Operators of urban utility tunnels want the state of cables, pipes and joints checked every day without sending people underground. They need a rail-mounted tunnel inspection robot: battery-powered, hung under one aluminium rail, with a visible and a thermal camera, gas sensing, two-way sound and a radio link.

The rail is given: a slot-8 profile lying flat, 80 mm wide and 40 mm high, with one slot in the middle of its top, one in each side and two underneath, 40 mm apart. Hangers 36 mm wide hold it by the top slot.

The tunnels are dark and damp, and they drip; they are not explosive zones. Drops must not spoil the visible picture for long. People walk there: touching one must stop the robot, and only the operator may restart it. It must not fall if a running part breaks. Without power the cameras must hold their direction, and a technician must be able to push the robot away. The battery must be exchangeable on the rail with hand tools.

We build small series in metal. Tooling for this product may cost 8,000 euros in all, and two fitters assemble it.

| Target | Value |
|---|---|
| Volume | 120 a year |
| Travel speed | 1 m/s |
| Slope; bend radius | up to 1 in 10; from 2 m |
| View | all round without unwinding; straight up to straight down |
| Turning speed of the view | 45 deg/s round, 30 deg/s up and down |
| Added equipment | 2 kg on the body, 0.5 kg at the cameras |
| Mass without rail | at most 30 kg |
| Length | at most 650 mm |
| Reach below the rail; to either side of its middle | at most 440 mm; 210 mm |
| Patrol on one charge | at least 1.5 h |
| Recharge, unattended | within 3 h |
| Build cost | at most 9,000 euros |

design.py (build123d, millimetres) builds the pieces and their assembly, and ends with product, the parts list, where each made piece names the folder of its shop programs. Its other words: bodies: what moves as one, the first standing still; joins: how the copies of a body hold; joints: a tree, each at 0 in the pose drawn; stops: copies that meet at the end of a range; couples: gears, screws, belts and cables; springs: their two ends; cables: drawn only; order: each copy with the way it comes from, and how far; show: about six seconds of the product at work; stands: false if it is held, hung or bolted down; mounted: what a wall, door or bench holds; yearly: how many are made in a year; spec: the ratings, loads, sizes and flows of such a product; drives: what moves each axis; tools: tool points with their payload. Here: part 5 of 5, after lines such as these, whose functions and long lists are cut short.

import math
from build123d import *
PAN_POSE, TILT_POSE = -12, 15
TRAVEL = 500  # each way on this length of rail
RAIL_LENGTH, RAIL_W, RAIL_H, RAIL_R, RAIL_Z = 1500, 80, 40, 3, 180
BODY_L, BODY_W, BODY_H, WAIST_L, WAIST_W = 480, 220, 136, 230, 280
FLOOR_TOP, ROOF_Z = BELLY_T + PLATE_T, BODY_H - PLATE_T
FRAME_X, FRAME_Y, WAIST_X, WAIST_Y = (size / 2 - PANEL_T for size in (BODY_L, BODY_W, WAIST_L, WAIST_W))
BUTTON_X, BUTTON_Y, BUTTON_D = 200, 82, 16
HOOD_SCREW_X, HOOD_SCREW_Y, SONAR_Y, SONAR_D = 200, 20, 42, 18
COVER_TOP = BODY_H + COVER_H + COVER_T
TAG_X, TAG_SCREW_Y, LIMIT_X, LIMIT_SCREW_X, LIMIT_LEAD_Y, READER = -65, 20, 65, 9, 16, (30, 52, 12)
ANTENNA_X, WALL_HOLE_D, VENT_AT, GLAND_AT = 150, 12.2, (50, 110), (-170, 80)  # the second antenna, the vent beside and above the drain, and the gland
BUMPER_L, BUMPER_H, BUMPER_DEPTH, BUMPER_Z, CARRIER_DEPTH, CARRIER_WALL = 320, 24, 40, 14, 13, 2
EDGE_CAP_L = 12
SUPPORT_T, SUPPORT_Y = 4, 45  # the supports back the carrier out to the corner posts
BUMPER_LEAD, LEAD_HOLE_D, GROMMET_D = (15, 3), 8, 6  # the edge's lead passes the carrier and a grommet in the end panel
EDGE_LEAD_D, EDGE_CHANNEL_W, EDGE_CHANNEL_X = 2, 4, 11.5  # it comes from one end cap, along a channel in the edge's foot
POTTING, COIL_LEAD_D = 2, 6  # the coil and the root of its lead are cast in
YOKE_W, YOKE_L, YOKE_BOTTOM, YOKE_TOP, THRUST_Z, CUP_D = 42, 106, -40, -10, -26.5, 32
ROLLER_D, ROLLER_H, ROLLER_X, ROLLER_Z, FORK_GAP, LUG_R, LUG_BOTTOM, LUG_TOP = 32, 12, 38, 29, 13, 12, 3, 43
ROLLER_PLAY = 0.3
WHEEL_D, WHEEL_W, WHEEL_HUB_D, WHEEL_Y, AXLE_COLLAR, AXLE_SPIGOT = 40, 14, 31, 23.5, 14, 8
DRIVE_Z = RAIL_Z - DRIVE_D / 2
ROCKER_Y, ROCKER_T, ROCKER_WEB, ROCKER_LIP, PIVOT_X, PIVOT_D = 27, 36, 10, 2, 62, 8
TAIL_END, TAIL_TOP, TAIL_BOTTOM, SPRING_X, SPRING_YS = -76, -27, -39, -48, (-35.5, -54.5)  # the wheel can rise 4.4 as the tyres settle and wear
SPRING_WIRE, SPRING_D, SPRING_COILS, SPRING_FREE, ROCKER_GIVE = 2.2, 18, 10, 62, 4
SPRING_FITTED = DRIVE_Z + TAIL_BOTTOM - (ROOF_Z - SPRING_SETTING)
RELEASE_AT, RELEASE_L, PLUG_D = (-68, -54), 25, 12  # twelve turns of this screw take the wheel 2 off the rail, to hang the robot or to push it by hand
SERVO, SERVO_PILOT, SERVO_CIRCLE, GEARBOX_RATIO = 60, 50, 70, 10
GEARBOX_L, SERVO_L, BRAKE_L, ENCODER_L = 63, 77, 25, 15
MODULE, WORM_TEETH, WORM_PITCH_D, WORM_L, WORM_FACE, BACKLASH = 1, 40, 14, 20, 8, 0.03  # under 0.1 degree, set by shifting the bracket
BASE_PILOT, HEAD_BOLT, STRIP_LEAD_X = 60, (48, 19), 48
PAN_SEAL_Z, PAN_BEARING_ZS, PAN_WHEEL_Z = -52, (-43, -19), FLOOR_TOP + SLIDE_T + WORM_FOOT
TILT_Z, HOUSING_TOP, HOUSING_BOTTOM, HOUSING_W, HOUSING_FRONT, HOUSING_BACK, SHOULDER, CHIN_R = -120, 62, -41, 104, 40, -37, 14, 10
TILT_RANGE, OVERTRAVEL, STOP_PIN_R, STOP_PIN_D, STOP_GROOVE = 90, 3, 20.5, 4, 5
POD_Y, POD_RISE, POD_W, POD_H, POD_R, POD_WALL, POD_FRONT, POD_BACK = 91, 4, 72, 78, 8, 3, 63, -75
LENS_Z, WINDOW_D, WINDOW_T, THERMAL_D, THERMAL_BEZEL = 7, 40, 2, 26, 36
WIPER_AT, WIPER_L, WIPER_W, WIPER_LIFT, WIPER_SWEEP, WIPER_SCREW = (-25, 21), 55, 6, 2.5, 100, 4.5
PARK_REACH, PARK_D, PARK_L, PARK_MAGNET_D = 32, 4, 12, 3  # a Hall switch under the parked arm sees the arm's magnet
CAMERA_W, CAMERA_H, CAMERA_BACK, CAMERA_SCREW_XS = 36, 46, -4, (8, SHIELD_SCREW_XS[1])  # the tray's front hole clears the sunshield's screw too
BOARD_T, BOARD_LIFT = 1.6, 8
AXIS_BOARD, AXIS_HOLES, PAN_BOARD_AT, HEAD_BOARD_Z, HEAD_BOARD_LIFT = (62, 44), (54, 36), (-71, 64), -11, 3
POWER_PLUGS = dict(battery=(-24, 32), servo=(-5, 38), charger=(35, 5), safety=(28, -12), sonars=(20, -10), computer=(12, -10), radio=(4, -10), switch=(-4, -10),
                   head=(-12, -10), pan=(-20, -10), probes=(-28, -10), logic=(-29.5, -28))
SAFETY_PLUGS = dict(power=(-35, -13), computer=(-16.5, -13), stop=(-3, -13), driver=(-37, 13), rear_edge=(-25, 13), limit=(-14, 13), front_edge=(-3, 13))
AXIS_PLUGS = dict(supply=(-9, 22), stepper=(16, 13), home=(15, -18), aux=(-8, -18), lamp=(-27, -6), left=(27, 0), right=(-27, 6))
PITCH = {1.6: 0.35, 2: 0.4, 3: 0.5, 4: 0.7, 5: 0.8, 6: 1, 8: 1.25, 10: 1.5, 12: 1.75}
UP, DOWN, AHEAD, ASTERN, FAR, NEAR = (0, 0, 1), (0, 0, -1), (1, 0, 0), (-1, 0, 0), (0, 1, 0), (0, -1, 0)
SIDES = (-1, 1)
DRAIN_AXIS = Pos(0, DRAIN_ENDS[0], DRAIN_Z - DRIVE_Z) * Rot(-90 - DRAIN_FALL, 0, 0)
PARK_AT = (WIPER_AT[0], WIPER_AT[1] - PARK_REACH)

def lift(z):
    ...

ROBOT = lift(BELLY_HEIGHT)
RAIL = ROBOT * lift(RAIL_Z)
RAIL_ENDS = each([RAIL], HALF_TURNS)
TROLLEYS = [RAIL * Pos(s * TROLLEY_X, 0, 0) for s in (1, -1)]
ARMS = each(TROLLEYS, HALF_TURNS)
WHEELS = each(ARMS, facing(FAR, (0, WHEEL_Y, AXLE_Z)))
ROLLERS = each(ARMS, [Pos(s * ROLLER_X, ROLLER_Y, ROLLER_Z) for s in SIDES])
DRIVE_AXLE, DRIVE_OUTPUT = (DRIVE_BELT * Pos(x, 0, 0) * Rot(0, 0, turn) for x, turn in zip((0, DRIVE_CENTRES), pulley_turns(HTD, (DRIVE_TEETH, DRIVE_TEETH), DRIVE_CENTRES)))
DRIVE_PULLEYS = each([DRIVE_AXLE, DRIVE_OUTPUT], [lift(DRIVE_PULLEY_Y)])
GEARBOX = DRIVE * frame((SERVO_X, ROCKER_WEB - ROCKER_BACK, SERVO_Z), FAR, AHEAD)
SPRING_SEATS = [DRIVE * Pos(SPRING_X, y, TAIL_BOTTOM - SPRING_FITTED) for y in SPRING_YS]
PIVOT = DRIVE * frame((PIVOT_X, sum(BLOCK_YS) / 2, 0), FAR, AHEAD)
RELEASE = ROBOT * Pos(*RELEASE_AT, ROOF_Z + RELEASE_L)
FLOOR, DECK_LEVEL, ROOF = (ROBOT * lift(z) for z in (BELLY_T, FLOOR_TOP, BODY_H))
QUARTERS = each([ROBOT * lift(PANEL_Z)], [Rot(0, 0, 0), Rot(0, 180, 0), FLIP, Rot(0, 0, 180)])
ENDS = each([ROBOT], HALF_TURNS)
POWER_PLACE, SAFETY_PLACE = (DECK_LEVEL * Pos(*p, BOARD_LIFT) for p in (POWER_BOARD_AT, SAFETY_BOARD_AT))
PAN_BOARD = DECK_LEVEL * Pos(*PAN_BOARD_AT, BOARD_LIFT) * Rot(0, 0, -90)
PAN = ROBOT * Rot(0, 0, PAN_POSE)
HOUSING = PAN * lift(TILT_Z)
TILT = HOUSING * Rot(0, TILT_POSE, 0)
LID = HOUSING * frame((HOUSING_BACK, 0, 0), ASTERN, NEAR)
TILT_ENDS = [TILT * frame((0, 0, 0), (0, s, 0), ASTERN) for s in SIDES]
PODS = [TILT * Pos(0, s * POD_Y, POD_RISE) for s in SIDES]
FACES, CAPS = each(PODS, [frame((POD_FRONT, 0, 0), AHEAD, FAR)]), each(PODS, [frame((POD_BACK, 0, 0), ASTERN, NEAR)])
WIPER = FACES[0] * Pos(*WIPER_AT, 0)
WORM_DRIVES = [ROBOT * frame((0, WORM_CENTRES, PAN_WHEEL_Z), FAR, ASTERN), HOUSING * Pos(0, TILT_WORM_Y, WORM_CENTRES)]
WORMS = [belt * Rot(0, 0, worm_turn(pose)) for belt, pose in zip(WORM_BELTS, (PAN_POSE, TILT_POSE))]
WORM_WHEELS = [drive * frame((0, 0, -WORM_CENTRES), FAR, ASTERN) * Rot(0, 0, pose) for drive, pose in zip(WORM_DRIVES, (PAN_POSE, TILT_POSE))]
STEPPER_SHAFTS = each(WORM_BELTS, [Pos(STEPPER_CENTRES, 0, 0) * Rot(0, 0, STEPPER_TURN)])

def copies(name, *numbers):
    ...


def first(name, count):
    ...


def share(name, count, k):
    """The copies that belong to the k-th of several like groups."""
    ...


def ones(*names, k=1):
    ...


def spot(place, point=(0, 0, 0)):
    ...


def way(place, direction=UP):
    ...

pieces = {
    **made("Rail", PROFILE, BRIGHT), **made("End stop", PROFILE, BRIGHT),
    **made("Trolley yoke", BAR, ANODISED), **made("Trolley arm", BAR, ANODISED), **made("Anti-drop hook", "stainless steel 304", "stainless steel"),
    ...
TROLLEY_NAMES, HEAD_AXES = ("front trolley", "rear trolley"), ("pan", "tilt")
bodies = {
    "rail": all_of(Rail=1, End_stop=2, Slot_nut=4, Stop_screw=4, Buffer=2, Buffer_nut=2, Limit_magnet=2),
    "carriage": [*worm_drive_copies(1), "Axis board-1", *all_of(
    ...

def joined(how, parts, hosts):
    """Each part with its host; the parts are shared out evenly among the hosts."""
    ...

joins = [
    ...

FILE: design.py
    ["Odometer ring-1", "Wheel hub-3", "glue"], ["Odometer reader-1", "Wheel axle-3", "glue"],
    *joined("press", first("Pivot bush", 2) + first("Drive bearing outer", 2), ["Rocker-1"]), *joined("press", first("Drive bearing inner", 2), ["Drive shaft-1"]),
    *joined("press", first("Block dowel", 4), first("Pivot block", 2)), *joined("press", first("Swivel cap", 2), first("Trolley yoke", 2)), *joined("glue", first("Limit magnet", 2), ["Rail-1"]),
    ["Well seal-1", "Drive hub-1", "press"], *joined("press", [*first("Well insert", 2), "Blanking plug-1"], ["Wheel well-1"]), ["Blanking plug-2", "Drive cover-1", "press"],
    ["Floor seal-1", "Floor-1", "glue"], *joined("glue", first("Seam seal", 8), [*first("End panel", 2), *ones("Charger wall", "Vent wall")]),
    *joined("glue", ones("Drain pipe", "Seal plate"), ["Wheel well-1"]), ["Well gasket-1", "Wheel guard-1", "glue"], *joined("glue", ones("Kerb", "Roof seal"), ["Main plate-1"]), ["Kerb gasket-1", "Kerb-1", "glue"],
    *joined("press", first("Bumper nut", 4), first("End panel", 2)), *joined("press", first("Guard nut", 4), ["Drive cover-1"]),
    *joined("glue", first("Safety edge", 2), first("Bumper carrier", 2)), *joined("glue", ones("Receiver coil", "Coil potting"), ["Charger housing-1"]),
    *joined("press", first("Hood insert", 4), first("Sensor hood", 2)), *joined("glue", first("Ultrasonic sensor", 4), first("Sensor hood", 2)),
    *joined("glue", first("Battery pad", 2), first("Battery strap", 2)), ["Microphone-1", "Floor-1", "glue"], ["Speaker-1", "Speaker cup-1", "glue"],
    *[[f"{end} bearing {ring}-{k}", f"{host}-{k}", "press"] for k in (1, 2) for end in ("Nose", "Tail") for ring, host in (("inner", "Worm"), ("outer", "Worm bracket"))],
    *joined("glue", first("Home magnet", 2), first("Worm wheel", 2)),
    *joined("press", ones("Pan drive dowel", "Tilt drive dowel"), first("Worm bracket", 2)),
    ["Light strip-1", "Head base-1", "glue"], ["Light band-1", "Head base-1", "glue"], *joined("press", ["Pan seal-1", *first("Pan bearing outer", 2)], ["Neck-1"]),
    *joined("press", first("Pan bearing inner", 2), ["Pan spindle-1"]),
    ["Rotor sleeve-1", "Pan spindle-1", "press"], ["Slip ring rotor-1", "Rotor sleeve-1", "press"],  # soft, so that the rotor floats and pulls out
    *joined("press", first("Lid post", 6), ["Housing lid-1"]), *joined("press", first("Tilt bearing outer", 2) + first("Tilt seal", 2), ["Tilt housing-1"]),
    *joined("press", first("Tilt bearing inner", 2), ["Tilt shaft-1"]), *joined("press", first("Stop pin", 2), first("Pod hub", 2)),
    *joined("glue", ones("Camera window", "Spot lamp", "Infrared lamp", "Light sensor", "Park switch"), ["Camera face-1"]), ["Thermal window-1", "Thermal face-1", "glue"],
    *joined("glue", ones("Wiper blade", "Park magnet"), ["Wiper arm-1"]),
]


def hinge(name, on, place, direction=UP, **more):
    return {"name": name, "type": "hinge", "on": on, "moves": name, "at": spot(place), "axis": way(place, direction), **more}


SWIVEL = round(math.degrees(ROLLER_PLAY / ROLLER_X), 2)  # the trolleys turn 15 degrees each way in a curve; this is what the straight rail allows
ROCKER_SWING = -round(math.degrees(ROCKER_GIVE / (PIVOT_X - SPRING_X + 6.5)), 1)
RELEASE_TRAVEL = ROOF_Z - DRIVE_Z - TAIL_TOP - math.radians(ROCKER_SWING) * (PIVOT_X - RELEASE_AT[0] - 3)
joints = [
    {"name": "travel", "type": "slide", "on": "rail", "moves": "carriage", "at": spot(RAIL), "axis": list(AHEAD), "range": [-TRAVEL, TRAVEL]},
    *[hinge(name, "carriage", place * lift(YOKE_BOTTOM), range=[-SWIVEL, SWIVEL]) for name, place in zip(TROLLEY_NAMES, TROLLEYS)],
    *[hinge(f"load wheel {k + 1}", TROLLEY_NAMES[k // 2], place * lift(WHEEL_W / 2)) for k, place in enumerate(WHEELS)],
    *[hinge(f"guide roller {k + 1}", TROLLEY_NAMES[k // 4], place) for k, place in enumerate(ROLLERS)],
    hinge("rocker", "carriage", PIVOT, range=[ROCKER_SWING, 0]),
    hinge("release", "carriage", RELEASE, DOWN, type="screw", pitch=PITCH[8], range=[0, round(360 * RELEASE_TRAVEL / PITCH[8], -1)], after={"rocker": ROCKER_SWING}),
    hinge("drive wheel", "rocker", DRIVE_AXLE), hinge("gearbox output", "rocker", GEARBOX), hinge("travel rotor", "rocker", GEARBOX * lift(GEARBOX_L)),
    hinge("pan", "carriage", PAN * lift(PAN_BEARING_ZS[0])),  # endless
    hinge("tilt", "pan", TILT, FAR, range=[-TILT_RANGE - TILT_POSE, TILT_RANGE - TILT_POSE]),
    *[hinge(f"{axis} {part}", on, places[k]) for k, (axis, on) in enumerate(zip(HEAD_AXES, ("carriage", "pan"))) for part, places in (("worm", WORMS), ("rotor", STEPPER_SHAFTS))],
    hinge("wiper", "tilt", WIPER, range=[0, WIPER_SWEEP]),
]

couples = [
    {"follows": "drive wheel", "drive": "travel", "between": ["Drive tyre-1", "Rail-1"], "friction": True},
    {"follows": "gearbox output", "drive": "drive wheel", "between": ["Drive pulley-2", "Drive pulley-1"], "belt": "Drive belt-1"},
    {"follows": "travel rotor", "drive": "gearbox output", "ratio": GEARBOX_RATIO, "between": ["Travel rotor-1", "Travel output-1"], "unit": True},
    *[{"follows": f"load wheel {k}", "drive": "travel", "between": ["Rail-1", f"Wheel tyre-{k}"], "friction": True} for k in range(1, 5)],
    *[{"follows": f"{axis} worm", "drive": axis, "ratio": -WORM_TEETH, "between": ones("Worm", "Worm wheel", k=k)} for k, axis in enumerate(HEAD_AXES, 1)],
    *[{"follows": f"{axis} rotor", "drive": f"{axis} worm", "between": ones("Stepper pulley", "Worm pulley", k=k), "belt": f"Worm belt-{k}"} for k, axis in enumerate(HEAD_AXES, 1)],
]


def put(names, direction=None, travel=30, place=ROBOT, **more):
    return {"put": names if isinstance(names, list) else [names], **({"from": way(place, direction), "travel": travel} if direction else {}), **more}


def group(name, *steps):
    return {"group": name, "steps": list(steps)}


def bearing(name, k):
    return ones(f"{name} inner", f"{name} outer", k=k)


def keeper_steps(k, direction, place=ROBOT):
    return [put(share(name, 2, k), direction, 10, place) for name in ("Keeper washer", "Keeper screw")]


def belt_steps(name, pulleys, belt):
    """An endless belt is laid round both pulleys, and the three slide onto the shafts together."""
    return group(name, put(pulleys), put(belt, in_place="wound"))


def arm_steps(k):
    arm = ARMS[k - 1]
    return group(
        f"arm {k}", put(f"Trolley arm-{k}"), put(f"Wheel axle-{k}", NEAR, 15, arm), put(f"Axle screw-{k}", FAR, 20, arm),
        group(f"wheel {k}", put(f"Wheel hub-{k}"), put(f"Wheel tyre-{k}", NEAR, 20, arm),  # in the mould
              put(bearing("Wheel bearing", 2 * k), NEAR, 20, arm), put(bearing("Wheel bearing", 2 * k - 1), NEAR, 15, arm),
              *([put(ones("Odometer ring", "Odometer reader"), FAR, 10, arm)] if k == 3 else [])),
        put(f"@wheel {k}", NEAR, 40, arm), put(f"Axle circlip-{k}", in_place="opened"),
        *[put(ones("Roller inner", "Guide roller", k=j), NEAR, 40, arm) for j in (2 * k - 1, 2 * k)], put(share("Roller screw", 2, k), DOWN, 45),
        put(f"Anti-drop hook-{k}", NEAR, 30, arm), put(share("Hook screw", 2, k), NEAR, 15, arm))


def trolley_steps(k):
    return group(
        TROLLEY_NAMES[k - 1], put(f"Trolley yoke-{k}"), put(f"Swivel bush-{k}", DOWN, 15),
        *[step for j in (2 * k - 1, 2 * k) for step in (put(f"Arm dowel-{j}", FAR, 15, ARMS[j - 1]), arm_steps(j), put(f"@arm {j}", FAR, 60, ARMS[j - 1]), put(share("Arm screw", 2, j), FAR, 30, ARMS[j - 1]))])


def worm_drive_steps(k):
    drive = WORM_DRIVES[k - 1]
    return group(
        f"worm drive {k}", put(f"Worm bracket-{k}"), put(bearing("Nose bearing", k), ASTERN, 45, drive), put(f"Worm-{k}", ASTERN, 60, drive), put(bearing("Tail bearing", k), ASTERN, 15, drive),
        *keeper_steps(k, ASTERN, drive), put(ones("Stepper", "Stepper shaft", k=k), ASTERN, 60, drive), put(share("Stepper screw", 4, k), AHEAD, 20, drive),
        belt_steps(f"worm belt {k}", ones("Worm pulley", "Stepper pulley", k=k), f"Worm belt-{k}"), put(f"@worm belt {k}", AHEAD, 20, drive),
        put(f"Pulley screw-{k}", AHEAD, 6, WORMS[k - 1]), put(f"Pulley screw-{k + 2}", AHEAD, 6, STEPPER_SHAFTS[k - 1]), put(f"Home switch-{k}", UP, 35, drive))


def worm_wheel_steps(k):
    return group(f"worm wheel {k}", put(f"Worm wheel-{k}"), put(f"Home magnet-{k}", FAR, 5, WORM_WHEELS[k - 1]))


def pod_steps(k, shell, face_steps, camera_name):
    pod, out = PODS[k - 1], (0, SIDES[k - 1], 0)
    inward = tuple(-v for v in out)
    return [
        group(f"pod {k}", put(shell), put(f"Pod hub-{k}", path=[[6 * v for v in way(pod, out)], [-110 * v for v in way(pod, AHEAD)]]), put(share("Hub screw", 4, k), inward, 15, pod),
              put(f"Stop pin-{k}", inward, 20, pod)),
        put(f"@pod {k}", out, 30, pod), put(f"Cross screw-{2 * k - 1}", AHEAD, 60, pod), put(f"Cross screw-{2 * k}", ASTERN, 80, pod),
        group(f"camera {k}", put(f"Camera tray-{k}"), put(camera_name, UP, 30, pod), put(share("Camera screw", 2, k), DOWN, 25, pod)),
        put(f"@camera {k}", AHEAD, 80, pod), put(share("Seat screw", 4, k), DOWN, 10, pod),
        put(share("Shield spacer", 2, k), DOWN, 10, pod), put(f"Sunshield-{k}", DOWN, 30, pod), put(share("Shield screw", 2, k), DOWN, 12, pod),
        put(f"Pod gasket-{k}", AHEAD, 20, pod), group(f"face {k}", *face_steps), put(f"@face {k}", AHEAD, 50, pod), put(share("Pod screw", 4, k), AHEAD, 15, pod),
        put(f"Pod gasket-{k + 2}", ASTERN, 20, pod), put(f"Pod cap-{k}", ASTERN, 20, pod), put(share("Pod screw", 4, k + 2), ASTERN, 15, pod)]


def belly_steps(k, plate, *fittings):
    return [group(f"belly {k}", put(plate), *fittings,
                  group(f"hood {k}", put(f"Sensor hood-{k}"), put(share("Hood insert", 2, k), UP, 10), put(share("Ultrasonic sensor", 2, k), (1, 0, -1), 15, ENDS[k - 1])),
                  put(f"@hood {k}", DOWN, 10), put(share("Hood screw", 2, k), UP, 15)),
            put(f"@belly {k}", DOWN, 50), put(share("Belly screw", 10, k), DOWN, 15)]


def side_steps(k, name):
    quarter, panel = QUARTERS[k - 1], (f"{name}-1" if k < 3 else f"@{name.lower()}")
    screws = share("Side screw", 6, k)
    aside = [group(panel[1:], put(f"{name}-1"), put(f"Antenna-{k - 2}", FAR, 15), put(f"Antenna nut-{k - 2}", NEAR, 12))] if k > 2 else []
    return [*aside, put(panel, NEAR, 50, quarter), put([c for j, c in enumerate(screws) if j % 3 < 2], NEAR, 12, quarter), put(screws[2::3], AHEAD, 12, quarter)]


def end_steps(k):
    """Panel and bumper go on, and come off, as one. The edge's lead is threaded through carrier and grommet first and drawn in as the edge slides home; then it gets its plug."""
    end = ENDS[k - 1]
    return [group(f"end {k}", put(f"End panel-{k}"), put(share("Bumper nut", 2, k), ASTERN, 5, end), put(f"Edge grommet-{k}", ASTERN, 10, end), put(share("Seam seal", 2, k), ASTERN, 5, end),
                  put(share("Bumper support", 2, k), AHEAD, 10, end), put(f"Bumper carrier-{k}", AHEAD, 20, end), put(share("Bumper screw", 2, k), AHEAD, 25, end),
                  put(f"Safety edge-{k}", NEAR, BUMPER_L + 10, end)),
            put(f"@end {k}", AHEAD, 20, end), put(share("End screw", 3, k), AHEAD, 12, end)]


# The near bearing goes onto the drive shaft by its inner ring; the two go into the rocker by a sleeve on shaft and outer ring, while a tube backs the far bearing's inner ring: no ball carries either force
rocker_steps = group(
    "rocker", put("Rocker-1"), put("Pivot bush-1", FAR, 15), put("Pivot bush-2", NEAR, 15),
    put(bearing("Drive bearing", 1), FAR, 40), put("Drive spacer-1", FAR, 30),
    group("drive shaft", put("Drive shaft-1"), put(bearing("Drive bearing", 2), NEAR, 70)), put("@drive shaft", FAR, 70), *keeper_steps(3, FAR),
    put("Drive circlip-1", in_place="opened"), put(first("Drive key", 2), AHEAD, 6, DRIVE_AXLE),
    put(ones("Travel gearbox", "Travel output", "Travel rotor", "Travel motor", "Travel brake", "Travel encoder"), FAR, 110), put(first("Gearbox washer", 4), NEAR, 5), put(first("Gearbox screw", 4), NEAR, 25),
    belt_steps("drive belt", first("Drive pulley", 2), "Drive belt-1"), put("@drive belt", NEAR, 32), *[put(f"Drive pulley screw-{k}", AHEAD, 8, DRIVE_PULLEYS[k - 1]) for k in (1, 2)],
    put("Jack screw-1", UP, 50), group("well", put("Wheel well-1"), put("Seal plate-1", UP, 75), put(first("Well insert", 2), UP, 10)), put("@well", FAR, 45),
    group("drive wheel", put("Drive hub-1"), put("Drive tyre-1", FAR, 35), put("Well seal-1", NEAR, 10)), put("@drive wheel", path=[[0, 35.5, 0], [0, 0, 70]]),
    put("Drive washer-1", path=[[0, 5, 0], [0, 0, 40]]), put("Drive screw-1", FAR, 55), put("Blanking plug-1", FAR, 8))

roof_steps = group(
    "roof", put("Main plate-1"), put(first("Swivel pin", 2), DOWN, 50), put("Gland-1", UP, 12), put("Roof seal-1", in_place="wound"),
    rocker_steps, put("@rocker", DOWN, 80), put(first("Well screw", 2), UP, 15), put("Drain pipe-1", UP, 15, DRAIN_AXIS),
    *[step for k in (1, 2) for step in (group(f"block {k}", put(f"Pivot block-{k}"), put(share("Block dowel", 2, k), DOWN, 10)), put(f"@block {k}", UP, 25))],
    put("Pivot pin-1", FAR, 70), put(first("Block screw", 4), UP, 25), put(first("Pivot set screw", 2), UP, 10),
    put(first("Spring screw", 2), UP, 85), put(first("Spring sleeve", 2), DOWN, 55), put(first("Preload spring", 2), DOWN, 55), put(first("Spring washer", 2), DOWN, 15), put(first("Spring nut", 2), DOWN, 15),
    put("Release screw-1", UP, 12), put(first("Cover post", 4), UP, 12), put("Kerb-1", UP, 40), put("Kerb gasket-1", UP, 25),
    group("cover", put("Drive cover-1"), put(first("Guard nut", 4), DOWN, 5), put(ones("Tag reader", "Limit switch"), UP, 10), put(first("Tag screw", 2) + first("Limit screw", 2), DOWN, 10),
          group("guard", put("Wheel guard-1"), put("Well gasket-1", DOWN, 20)), put("@guard", UP, 10), put(first("Guard screw", 4), UP, 25), put("Blanking plug-2", UP, 8)),
    put("@cover", UP, 50), put(first("Cover screw", 4), UP, 12),
    *[step for k in (1, 2) for step in (
        trolley_steps(k), put("@" + TROLLEY_NAMES[k - 1], UP, 45), put(ones("Thrust race", "Thrust balls", "Thrust washer", k=k), UP, 30), put(f"Swivel washer-{k}", UP, 20),
        put(f"Swivel nut-{k}", UP, 20), put(f"Split pin-{k}", FAR, 22), put(f"Swivel cap-{k}", UP, 15),
        put(share("Catch post", 2, k), path=[[0, 0, 36], [60, 0, 0]]), put(share("Catch screw", 2, k), DOWN, 15))])

# The slip ring's leads are drawn down the spindle, and the pods' leads through the tilt shaft, before the lid takes their plugs and closes the head
# The neck is pressed onto the spindle by a sleeve on its lower bearing's inner ring, and the upper bearing by a sleeve on both its rings: no ball carries either force
head_steps = group(
    "head", put("Tilt housing-1"), worm_drive_steps(2), put("@worm drive 2", ASTERN, 80, HOUSING), put("Tilt drive dowel-1", NEAR, 25, HOUSING), put(first("Tilt drive screw", 2), NEAR, 25, HOUSING),
    worm_wheel_steps(2), put(["@worm wheel 2", "Worm guard-1"], path=[[0, 0, -10], [-70 * v for v in way(HOUSING, AHEAD)]]), put("Worm guard screw-1", ASTERN, 20, HOUSING),
    put("Tilt shaft-1", FAR, 130, HOUSING), put("Wheel set screw-2", ASTERN, 35, TILT),
    *[step for k, end in enumerate(TILT_ENDS, 1) for step in (put(bearing("Tilt bearing", k), UP, 30, end), put(f"Tilt circlip-{k}", in_place="opened"), put(f"Tilt seal-{k}", UP, 25, end))],
    put("Pan spindle-1", UP, 10), put(first("Spindle screw", 4), UP, 15),
    *pod_steps(1, "Camera shell-1", [
        put("Camera face-1"), put(ones("Camera window", "Spot lamp", "Infrared lamp", "Light sensor", "Park switch"), UP, 20, WIPER), put(ones("Wiper motor", "Wiper shaft"), DOWN, 15, WIPER),
        put(first("Wiper motor screw", 2), UP, 10, WIPER), put("Wiper seal-1", UP, 10, WIPER)], "Zoom camera-1"),
    group("wiper", put("Wiper arm-1"), put("Park magnet-1", DOWN, 5, WIPER), put("Wiper blade-1", AHEAD, 5, WIPER), put("Wiper spring-1", UP, 5, WIPER), put(share("Wiper spring screw", 2, 2), UP, 6, WIPER),
          put("Wiper hub-1", DOWN, 8, WIPER), put(share("Wiper spring screw", 2, 1), UP, 6, WIPER)),
    put("@wiper", UP, 10, WIPER), put("Wiper set screw-1", FAR, 6, WIPER),
    *pod_steps(2, "Thermal shell-1", [put("Thermal face-1"), put("Thermal window-1", UP, 10, FACES[1])], "Thermal camera-1"),
    group("neck", put("Neck-1"), put("Pan seal-1", DOWN, 15), put(bearing("Pan bearing", 1), UP, 35),
          group("base", put("Head base-1"), put("Light strip-1", in_place="wound"), put("Light band-1", DOWN, 15)), put("@base", UP, 20), put(first("Flange screw", 4), DOWN, 20)),
    put("@neck", UP, 110), put(ones("Pan inner spacer", "Pan spacer"), UP, 90), put(bearing("Pan bearing", 2), UP, 72), put("Pan nut-1", UP, 65),
    worm_wheel_steps(1), put("@worm wheel 1", UP, 25), put("Wheel set screw-1", AHEAD, 10, PAN),
    group("slip ring", put(ones("Slip ring stator", "Slip ring rotor")), put("Rotor sleeve-1", DOWN, 10)), put("@slip ring", UP, 30), put("Lid gasket-1", ASTERN, 10, HOUSING),
    group("lid", put("Housing lid-1"), put(first("Lid post", 6), UP, 8, LID), put(["Axis board-2", "Ethernet switch-1"], DOWN, 10, LID), put(first("Head board screw", 6), DOWN, 10, LID),
          put("Vent-2", UP, 12, LID), put("Vent nut-2", DOWN, 10, LID)),
    put("@lid", UP, 20, LID), put(first("Lid screw", 6), UP, 15, LID))

robot_steps = group(
    "robot", put("Floor-1"), put("Floor seal-1", in_place="wound"), put(first("Board post", 12), UP, 20), put(ones("Power board", "Safety board", "Axis board"), UP, 20), put(first("Board screw", 12), UP, 30),
    put("Speaker cup-1", DOWN, 20), put("Speaker nut-1", UP, 12), put("Speaker-1", UP, 35), put("Microphone-1", DOWN, 10), put(first("Gas probe", 2), DOWN, 22),
    put("Servo driver-1", UP, 10), put(first("Driver screw", 2), DOWN, 18), put("Charge controller-1", UP, 10), put(first("Controller screw", 3), DOWN, 18),
    put(first("Post", 8), UP, 10), put(first("Floor screw", 8), DOWN, 20),
    head_steps, put("@head", DOWN, 70), put(first("Head bolt", 4), UP, 25),
    group("pan drive", worm_drive_steps(1), put("@worm drive 1"), put("Pan drive dowel-1", DOWN, 12), put("Pan slide-1", DOWN, 10), put(first("Pan drive screw", 2), DOWN, 15)),
    put("@pan drive", FAR, 25), put(first("Slide washer", 2), UP, 10), put(first("Slide screw", 2), UP, 15),
    put(first("Ring post", 2), UP, 130), put("Slip ring plate-1", NEAR, 30), put(first("Ring screw", 4), UP, 10),
    *[step for k in (1, 2) for step in (group(f"strap {k}", put(f"Battery strap-{k}"), put(f"Battery pad-{k}", DOWN, 10)), put(f"@strap {k}", UP, 20))], put(first("Strap screw", 8), UP, 12),
    put(copies("Battery stop", 3, 4), UP, 12), put("Battery-1", ASTERN, 140), put(copies("Battery stop", 1, 2), UP, 12), put(first("Damper", 4), UP, 10),
    group("tray", put("Electronics tray-1"), put(ones("Computer", "Radio"), UP, 10), put(first("Unit screw", 4), DOWN, 12)), put("@tray", UP, 110), put(first("Tray screw", 4), UP, 10),
    roof_steps, put("@roof", UP, 100), put(first("Roof screw", 8), UP, 20),
    *[step for k, name in enumerate(("Side panel", "Rear side panel", "Antenna panel", "Rear antenna panel"), 1) for step in side_steps(k, name)], *end_steps(1), *end_steps(2),
    group("vent wall", put("Vent wall-1"), put("Vent-1", FAR, 12), put("Vent nut-1", NEAR, 10), put("Drain grommet-1", FAR, 10), put(share("Seam seal", 2, 4), NEAR, 5)),
    put("@vent wall", FAR, 20), put(share("Wall screw", 4, 2), FAR, 12),
    group("charger", put("Charger housing-1"), put("Receiver coil-1", FAR, 15), put("Coil potting-1", in_place="poured"), put("Charger plate-1", FAR, 10), put(ones("Lower bracket", "Upper bracket"), FAR, 10),
          group("charger wall", put("Charger wall-1"), put("Coil gland-1", NEAR, 12), put("Coil gland nut-1", FAR, 10), put(share("Seam seal", 2, 3), FAR, 5)),
          put("@charger wall", FAR, 30), put(first("Charger screw", 4), FAR, 45)),
    put("@charger", NEAR, 20), put(share("Wall screw", 4, 1), NEAR, 12),
    *belly_steps(1, "Front belly-1", put(ones("Stop button", "Stop button cap"), DOWN, 35), put("Power button-1", DOWN, 35), put(first("Button nut", 2), UP, 32)), *belly_steps(2, "Rear belly-1"))

order = [
    put("Rail-1"), put(first("Limit magnet", 2), DOWN, 10), robot_steps, put("@robot", AHEAD, RAIL_LENGTH / 2 + BODY_L / 2),
    *[step for k, end in enumerate(RAIL_ENDS, 1) for step in (
        put(share("Slot nut", 2, k), AHEAD, 70, end), group(f"stop {k}", put(f"End stop-{k}"), put(f"Buffer-{k}", ASTERN, 25, end), put(f"Buffer nut-{k}", AHEAD, 20, end)),
        put(f"@stop {k}", DOWN, 10), put(share("Stop screw", 2, k), DOWN, 20))],
]


def cable(d, finish, *runs):
    """Each run is (body, place, corners ...) and is bent at a little over three diameters; between runs the cable hangs free."""
    through = []
    for body, place, *points in runs:
        stops = [Vector(spot(place, p)) for p in points]
        ways = [(b - a).normalized() for a, b in zip(stops, stops[1:])]
        marks = [(stops[0], ways[0])]
        for corner, before, after in zip(stops[1:], ways, ways[1:]):
            reach = 3.1 * d * math.tan(math.radians(before.get_angle(after)) / 2)
            marks += [(corner - before * reach, before), (corner + after * reach, after)]
        marks.append((stops[-1], ways[-1]))
        through += [[body, [round(v, 2) for v in p], [round(v, 3) for v in u]] for k, (p, u) in enumerate(marks) if k == 0 or (p - marks[k - 1][0]).length > 0.5]
    return {"d": d, "finish": finish + " rubber", "through": through}


def inside(*points):
    return ("carriage", ROBOT, *points)


def plug(board, point, height, z):
    """From an upright plug on a board in the body straight up to the height z."""
    x, y, top = spot(ROBOT.inverse() * board, (*point, BOARD_T + height))
    return (x, y, top), (x, y, z)


def power(name, z, beside=0):
    return plug(POWER_PLACE, (POWER_PLUGS[name][0], POWER_PLUGS[name][1] + beside), 10 if name in ("battery", "servo") else 7, z)


def safety(name, z):
    return plug(SAFETY_PLACE, SAFETY_PLUGS[name], 6, z)


def pan_board(name, z, beside=0):
    return plug(PAN_BOARD, (AXIS_PLUGS[name][0] + beside, AXIS_PLUGS[name][1]), 6, z)


def head_board(name, x):
    y, z = AXIS_PLUGS[name][0], AXIS_PLUGS[name][1] + HEAD_BOARD_Z
    return (HOUSING_BACK + HEAD_BOARD_LIFT + BOARD_T + 6, y, z), (x, y, z)


def from_switch(y, lane, z, x):
    """From the switch's lower sockets down past the head board, forward along the far wall and round to the tilt shaft."""
    return [(-30, y, 18), (-30, y, 12), (-13, lane, -8), (-13, lane, z), (x, lane, z), (x, lane - 10, z)]


def from_edge(end):
    """From a safety edge's end cap along its foot, and through the carrier and the grommet into the body."""
    x, z = BODY_L / 2 + SUPPORT_T + EDGE_CHANNEL_X - 1.5, BUMPER_Z + BUMPER_LEAD[1]
    return [(end * x, end * (EDGE_CAP_L - BUMPER_L / 2), z), (end * x, end * BUMPER_LEAD[0], z), (end * (FRAME_X - 8), end * BUMPER_LEAD[0], z)]


def sonar(end, y):
    """From a sensor's back up into the floor's window."""
    return [(end * x, y, z) for x, z in ((200.6, -5.6), (199, -4), (194.5, 9))]


SOCKETS_X = CAMERA_BACK - 3

# Supply rails
#   24 V battery rail: the 20 Ah pack through the power board's 20 A fuse; the charge controller feeds it with 29.4 V, 10 A.
#   24 V logic rail, 2.5 A: through a 3 A fuse and the power button. It feeds the computer, the converters, the safety board and the servo driver's logic, which keeps encoder and CAN up through a stop.
#   24 V drive rail, 12 A and 20 A peak: through the drive relay, after 0.3 s of precharge through 47 ohm. Its branch to steppers and wiper has a 3 A fuse of its own.
#   12 V, 3 A: the power board's converter, for the radio, both front sonars and both gas probes.
#   12 V, 1 A and 5 V, 0.1 A: on each axis board, for cameras, Ethernet switch, lamps, light strip, RS-485 sensors and its own controller.
# Stop circuit: the stop button, either safety edge or the limit switch opens the loop that holds the safety board's two force-guided relays. The servo driver's safe torque off
#   and the drive relay each hang on a contact of both: servo, steppers and wiper lose their power and the brake falls in; cameras and radio stay on. The computer reads each stage and the drive rail.
#   The relays stay down until the operator resets them, and can't be reset behind a welded contact, their own or the drive relay's, or by a signal that stays on.
#   Each direction's enable comes through that end's edge and limit. To back off, the computer bridges the pressed one in the loop, but not in the enable. Nothing bridges the stop button.
#   The edges protect up to 0.15 m/s, and the sonars see only what rises from below. So the robot runs at 1 m/s only while its head looks ahead and the camera finds the way clear;
#   while the head inspects, where a sonar or the camera sees something, and near the rail's ends, the computer keeps to 0.15 m/s.
# Travel motor (10.5 A, 20 A peak) and brake (0.4 A): servo driver, one hybrid cable; its encoder: servo driver, a cable of its own; CAN to the computer.
# Battery and charge controller: an RS-485 lead each to the computer, for state of charge, cell temperature, charge current and the signal that the coil is lined up.
# Pan stepper (1 A), home switch, odometer and light strip: the axis board in the body. Tag reader and rear sonars hang on its plugs for 12 V and RS-485.
# Tilt stepper (1 A), home switch, wiper motor with encoder and park switch, lamps and light sensor: the axis board in the head, fed through the slip ring.
# Cameras: Ethernet from the radio through the slip ring to the switch on the head's lid, and from there with 12 V through the tilt shaft to each camera.
# Slip ring, 12 ways of 2 A: four for Ethernet, two for RS-485, and two each for the logic rail, the drive rail and ground.
# Front sonars and gas probes: the power board's plugs for 12 V and RS-485. Speaker and microphone: the computer's audio ports.
# Plugs: a series and a number of poles has one use on all boards. XH, battery voltage: 2 driver's logic, 3 power button, 4 computer, 5 axis board, 6 safety board.
#   PH: 2 radio or light strip (12 V), 3 home switch, 4 sensor bus, 5 axis board's supply, 6 stepper, 10 pod or odometer. ZH, stop circuit: 2 front edge, 3 rear edge, 4 limit, 5 stop button, 6 driver, 9 computer.
# Every lead in the head ends on the lid in a flat plug that passes the spindle's bore and the tilt shaft's window, and lies in a loose loop, so that the lid is plugged while it stands open.
# The camera pod's leads meet in one loom at the zoom camera's sockets, and the loom's branches to the head board are drawn as one cable; ties are left out
cables = [
    cable(6, "red", inside(*power("battery", 52), (-92, -70, 85), (-92, -70, 117), (-212, -70, 117))),
    cable(6, "red", inside((52, -82, 31), (30, -82, 31), (2, -82, 24.5), (-20, -82, 24.5))),  # charge controller to power board
    cable(3, "violet", inside((-212, -50, 114), (-98, -50, 114), (-70, -72, 90), (-46, -97, 90), (101, -97, 90), (101, -16, 90), (101, -16, 50), (101, -9, 39), (116, -9, 39))),  # the battery's gauge
    cable(3, "violet", inside((94, -80, 31), (105, -80, 31), (105, -50, 31), (105, -27, 39), (116, -27, 39))),  # the charge controller's data
    cable(COIL_LEAD_D, "black", inside((0, -180, 72), (0, -112, 72), (73, -112, 72), (73, -112, 44))),  # receiver coil
    cable(6, "red", inside(*power("servo", 62), (-60, 92, 62))),
    cable(3, "black", inside(*power("logic", 70), (-99, -90, 70), (-99, 46, 70), (-76, 76, 78), (-76, 92, 78))),  # the servo driver's logic
    cable(6, "orange", ("rocker", ROBOT, (21, 65, 77), (15, 65, 77)), inside((-8, 68, 78), (-40, 68, 78), (-40, 92, 78))),  # motor and brake
    cable(4, "green", ("rocker", ROBOT, (21, 119, 77), (6, 119, 77), (-2, 119, 92)), inside((-10, 118, 104), (-16, 117, 113), (-50, 113, 113), (-50, 113, 96))),  # motor encoder
    cable(3, "violet", inside((116, 8, 39), (104, 8, 39), (104, 86, 39), (-20, 86, 39), (-42, 72, 50), (-76, 72, 50), (-76, 82, 62), (-76, 92, 62))),  # CAN
    cable(4, "black", inside(*power("computer", 58), (100, -97, 58), (100, -44, 54), (116, -44, 54))),
    cable(3, "black", inside(*power("radio", 79), (106, -97, 79), (106, 39, 79), (123, 39, 79))),
    cable(3, "black", inside(*power("switch", 100), (200, -97, 100), (200, 82, 100), (200, 82, 28))),
    cable(3, "black", inside(*power("head", 72), (-67, -14, 72), (-2, -2, 72), (-2, -2, 57))),
    cable(3, "black", inside(*power("pan", 48), (-70, -70, 48), (-70, -20, 48), (-44, 10, 48), (-30, 73, 44), (-30, 73, 24), (-49, 73, 24))),
    cable(3, "yellow", inside(*power("safety", 42), *reversed(safety("power", 42)))),
    cable(3, "yellow", inside(*safety("computer", 43), (44, -67.5, 43), (100, -67.5, 41), (100, -44, 39), (116, -44, 39))),
    cable(3, "yellow", inside(*safety("driver", 63), (-42, -12, 63), (-42, 58, 58), (-26, 74, 58), (-26, 92, 58))),  # safe torque off and the two enables
    cable(3, "yellow", inside(*safety("stop", 37.5), (40, -82, 42), (60, -82, 48), (BUTTON_X, -BUTTON_Y, 48), (BUTTON_X, -BUTTON_Y, 32))),
    # Each edge's lead has a loop that lets its end panel come off
    cable(EDGE_LEAD_D, "yellow", inside(*from_edge(1), (230, 50, 17), (150, 50, 17), (150, 32, 17), (100, 30, 17), (80, 0, 41), *reversed(safety("front_edge", 41)))),
    cable(EDGE_LEAD_D, "yellow", inside(*from_edge(-1), (-230, 65, 17), (-230, 65, 45), (-230, -33, 45), (-230, -33, 116), (-92, -26, 116), (-80, -21, 92), (0, -21, 92), *reversed(safety("rear_edge", 72)))),
    cable(3, "yellow", inside(*safety("limit", 66), (22, -7, 70), (22, -7, 91), (49, -7, 117), (LIMIT_X, LIMIT_LEAD_Y, 117), (LIMIT_X, LIMIT_LEAD_Y, COVER_TOP))),
    cable(3, "blue", inside((116, 8, 54), (104, 8, 54), (104, 39, 47), (123, 39, 47))),  # Ethernet to the computer
    cable(3, "blue", inside((123, 39, 63), (98, 39, 63), (98, 39, 116), (98, -16, 116), (49, -16, 116), (24, -16, 92), (2, -2, 84), (2, -2, 57))),  # Ethernet to the head
    cable(2.5, "black", inside((150, 101, 70), (150, 80, 70), (150, 80, 108), (150, 39, 108), (150, 39, 93))),  # antennas
    cable(2.5, "black", inside((-150, 101, 70), (-150, 93, 70), (-150, 93, 122), (172, 93, 122), (172, 39, 122), (172, 39, 93))),
    cable(2, "grey", inside(*sonar(1, -SONAR_Y), (125, -SONAR_Y, 9), (110, -SONAR_Y, 17), (96, -46, 17), (96, -101, 17), (96, -101, 49), *reversed(power("sonars", 49, -2)))),
    cable(2, "grey", inside(*sonar(1, SONAR_Y), (160, SONAR_Y, 9), (130, 24, 9), (112, 18, 21), (100, 8, 22), (100, -104, 22), (100, -104, 53), *reversed(power("sonars", 53, 2)))),
    *[cable(2, "grey", inside(*sonar(-1, s * SONAR_Y), (-160, s * SONAR_Y, 9), (-130, s * 22, 9), (-97, s * 22, 9), (-97, s * 22, 40 + s * -3), *reversed(pan_board("right", 40 + s * -3, s * 2)))) for s in SIDES],
    cable(3, "grey", inside((50, 66, 22), (50, 66, 33), (56, -20, 33), (36, -20, 22), (-62, -20, 22), (-90, -28, 44), (-90, -70, 44), *reversed(power("probes", 44, -2)))),

    cable(3, "grey", inside((76, 66, 22), (76, 66, 33), (62, -24, 30), (38, -23.7, 22), (-60, -23.7, 22), (-86, -33, 40), (-86, -70, 40), *reversed(power("probes", 40, 2)))),
    cable(2, "white", inside((20, -108, -4.5), (20, -108, 44), (32, -91, 44), (105, -91, 44), (105, -40, 46), (102, -27, 54), (116, -27, 54))),  # speaker
    cable(2, "white", inside((35, 112, 10.7), (35, 112, 28), (96, 92, 28), (96, 92, 54), (96, -9, 54), (116, -9, 54))),  # microphone
    cable(3, "grey", inside((TAG_X, 0, COVER_TOP), (TAG_X, 0, 90), *reversed(pan_board("left", 56)))),  # tag reader
    cable(3, "grey", ("rear trolley", ROBOT, (-155, 42, 240), (-170, 42, 240), (-170, 68, 240)), inside((*GLAND_AT, 200), (*GLAND_AT, 117), *reversed(pan_board("aux", 117)))),  # odometer
    cable(1.5, "white", inside((54, 0, -20), (STRIP_LEAD_X, 0, -20), (STRIP_LEAD_X, 0, 25), (36, 60, 25), (-40, 60, 34), *reversed(pan_board("lamp", 34)))),  # light strip
    cable(1.5, "white", inside((19, 9, 70), (19, 3.5, 70), (-48, 3.5, 70), *reversed(pan_board("stepper", 42)))),  # flat lead of the pan stepper
    cable(1.5, "grey", inside((0, 47, 42), (0, 64, 42), (-40, 64, 38), *reversed(pan_board("home", 33)))),

    cable(4, "black", ("pan", HOUSING, (2, 0, 144), (2, 0, 84), (4, -6, 68), (4, -6, 50.3), (4, -34, 50.3), (-29.5, -34, 50.3), (-29.5, -34, 25.5), (-29.5, -9, 25.5), (-29.5, -9, 11))),  # slip ring to head board
    cable(3, "blue", ("pan", HOUSING, (-2, 0, 144), (-2, 0, 83), (-3.5, -6, 70), (-3.5, -6, 54.2), (-3.5, -28, 54.2), (-30, -28, 54.2), (-30, 14, 54.2), (-30, 14, 44))),  # slip ring to Ethernet switch
    cable(1.5, "red", ("pan", HOUSING, *head_board("left", -19.5), (-19.5, 23, -2), (-30, 22, 13), (-30, 22, 18))),  # the switch's 12 V
    cable(1.5, "white", ("pan", HOUSING, *head_board("stepper", -19), (-19, -3, 2), (-19, -3, -22), (-19, -13, -22), (-19, -13, 4), (-19, 15, 4), (-19, 15, 8.8))),  # flat lead of the tilt stepper
    cable(1.5, "grey", ("pan", HOUSING, *head_board("home", -19.5), (-25, 36, -29), (-25, 36, 40), (-25, 30, 51.7), (-25, -13, 51.7), (0, -13, 51.7), (0, -13, 47))),
    cable(4, "black", ("pan", HOUSING, *head_board("aux", -18), (6, -17, -32), (32, -17, -32), (32, -4, -32)),  # 125 from plug to window, where the tilt's range needs 90
          ("tilt", TILT, (0, 8, -16), (0, 8, -3.2), (-1, -74, -3.2), (-45, -74, -3.2), (-45, -99, 3), (SOCKETS_X, -99, 3))),  # camera pod
    cable(3, "blue", ("pan", HOUSING, *from_switch(26.5, 31, -32, 32)), ("tilt", TILT, (0, 14, -12), (0, 14, 1.5), (0, -72, 1.5), (-36, -72, 1.5), (-36, -93, 8), (SOCKETS_X, -93, 8))),  # zoom camera
    cable(3, "blue", ("pan", HOUSING, *from_switch(30, 35, -26, 28)), ("tilt", TILT, (0, 19, -12), (0, 19, 0), (0, 72, 0), (-30, 72, 0), (-30, 91, 14), (SOCKETS_X, 91, 14))),  # thermal core
    cable(1.5, "grey", ("tilt", PODS[0], (POD_FRONT - PARK_L, *PARK_AT), (-13, *PARK_AT), (-13, -15, -3), (SOCKETS_X, -15, -3))),  # park switch
    cable(2, "white", ("tilt", PODS[0], (28, -25, 21), (-20, -25, 21), (-20, -11, 21), (SOCKETS_X, -11, 21))),  # wiper motor
    cable(1.5, "white", ("tilt", PODS[0], (55, 29, 22), (-16, 29, 22), (-16, 11, 21), (SOCKETS_X, 11, 21))),  # light sensor
    cable(1.5, "white", ("tilt", PODS[0], (47, 14, -25), (-16, 14, -25), (-16, 14, 13), (SOCKETS_X, 14, 13))),  # the lamps' leads run through the camera's tray
    cable(1.5, "white", ("tilt", PODS[0], (54, -11, -25), (-16, -11, -25), (-16, -11, -9), (-16, -14, 13), (SOCKETS_X, -14, 13))),
]

product = {
    "name": "Rail-hung tunnel inspection robot",
    "yearly": 120,
    "pieces": pieces,
    "bodies": bodies,
    "joins": joins,
    "joints": joints,
    "stops": [{"joint": "travel", "at": TRAVEL, "between": ["Trolley yoke-1", "Buffer-1"]}, {"joint": "travel", "at": -TRAVEL, "between": ["Trolley yoke-2", "Buffer-2"]},
              {"joint": "rocker", "at": 0, "between": ["Drive tyre-1", "Rail-1"]}, {"joint": "rocker", "at": ROCKER_SWING, "between": ["Rocker-1", "Spring sleeve-1"]}],
    "couples": couples,
    "springs": [{"copy": f"Preload spring-{k}", "from": ["carriage", spot(place)], "to": ["rocker", spot(place, (0, 0, SPRING_FITTED))]} for k, place in enumerate(SPRING_SEATS, 1)],
    "drives": [
        {"joint": "travel", "by": ["Travel motor-1", "Travel rotor-1"], "rated": 160, "peak": 310, "speed": 1000, "brake": True},
        # Pan and tilt have no brake of their own: their greased worms lock themselves
        {"joint": "pan", "by": ["Stepper-1", "Stepper shaft-1"], "rated": 3, "peak": 6, "speed": 45, "brake": True},  # 0.1 N m running x 80 x 0.38
        {"joint": "tilt", "by": ["Stepper-2", "Stepper shaft-2"], "rated": 3, "peak": 6, "speed": 30, "brake": True},
        {"joint": "wiper", "by": ["Wiper motor-1", "Wiper shaft-1"], "rated": 0.15, "peak": 0.3, "speed": 180},
    ],
    "tools": [{"on": "Thermal face-1", "at": spot(FACES[1], (0, LENS_Z, 0)), "payload_kg": 0.5}, {"on": "Floor-1", "at": spot(FLOOR, (-191, 0, 0)), "payload_kg": 2}],
    "cables": cables,
    "order": order,
    "show": [{"light": True, "seconds": 0.3}, {"move": {"travel": 330}, "seconds": 1.2}, {"move": {"pan": -78, "tilt": 40}, "seconds": 1.2}, {"move": {"wiper": WIPER_SWEEP}, "seconds": 0.5},
             {"move": {"wiper": 0}, "seconds": 0.5}, {"move": {"travel": -330, "pan": 110, "tilt": -55}, "seconds": 2.2}, {"move": {"travel": 0, "pan": 0, "tilt": 0}, "seconds": 1.3}],
    "stands": False,
    "mounted": ["Rail-1"],  # the tunnel's hangers are bolted to slot nuts in its top slot, between the wheels
    "spec": {"grams": 28500, "volts": 24, "watts": 250},  # an estimate: 23 kg of robot and 5.5 kg of rail
}
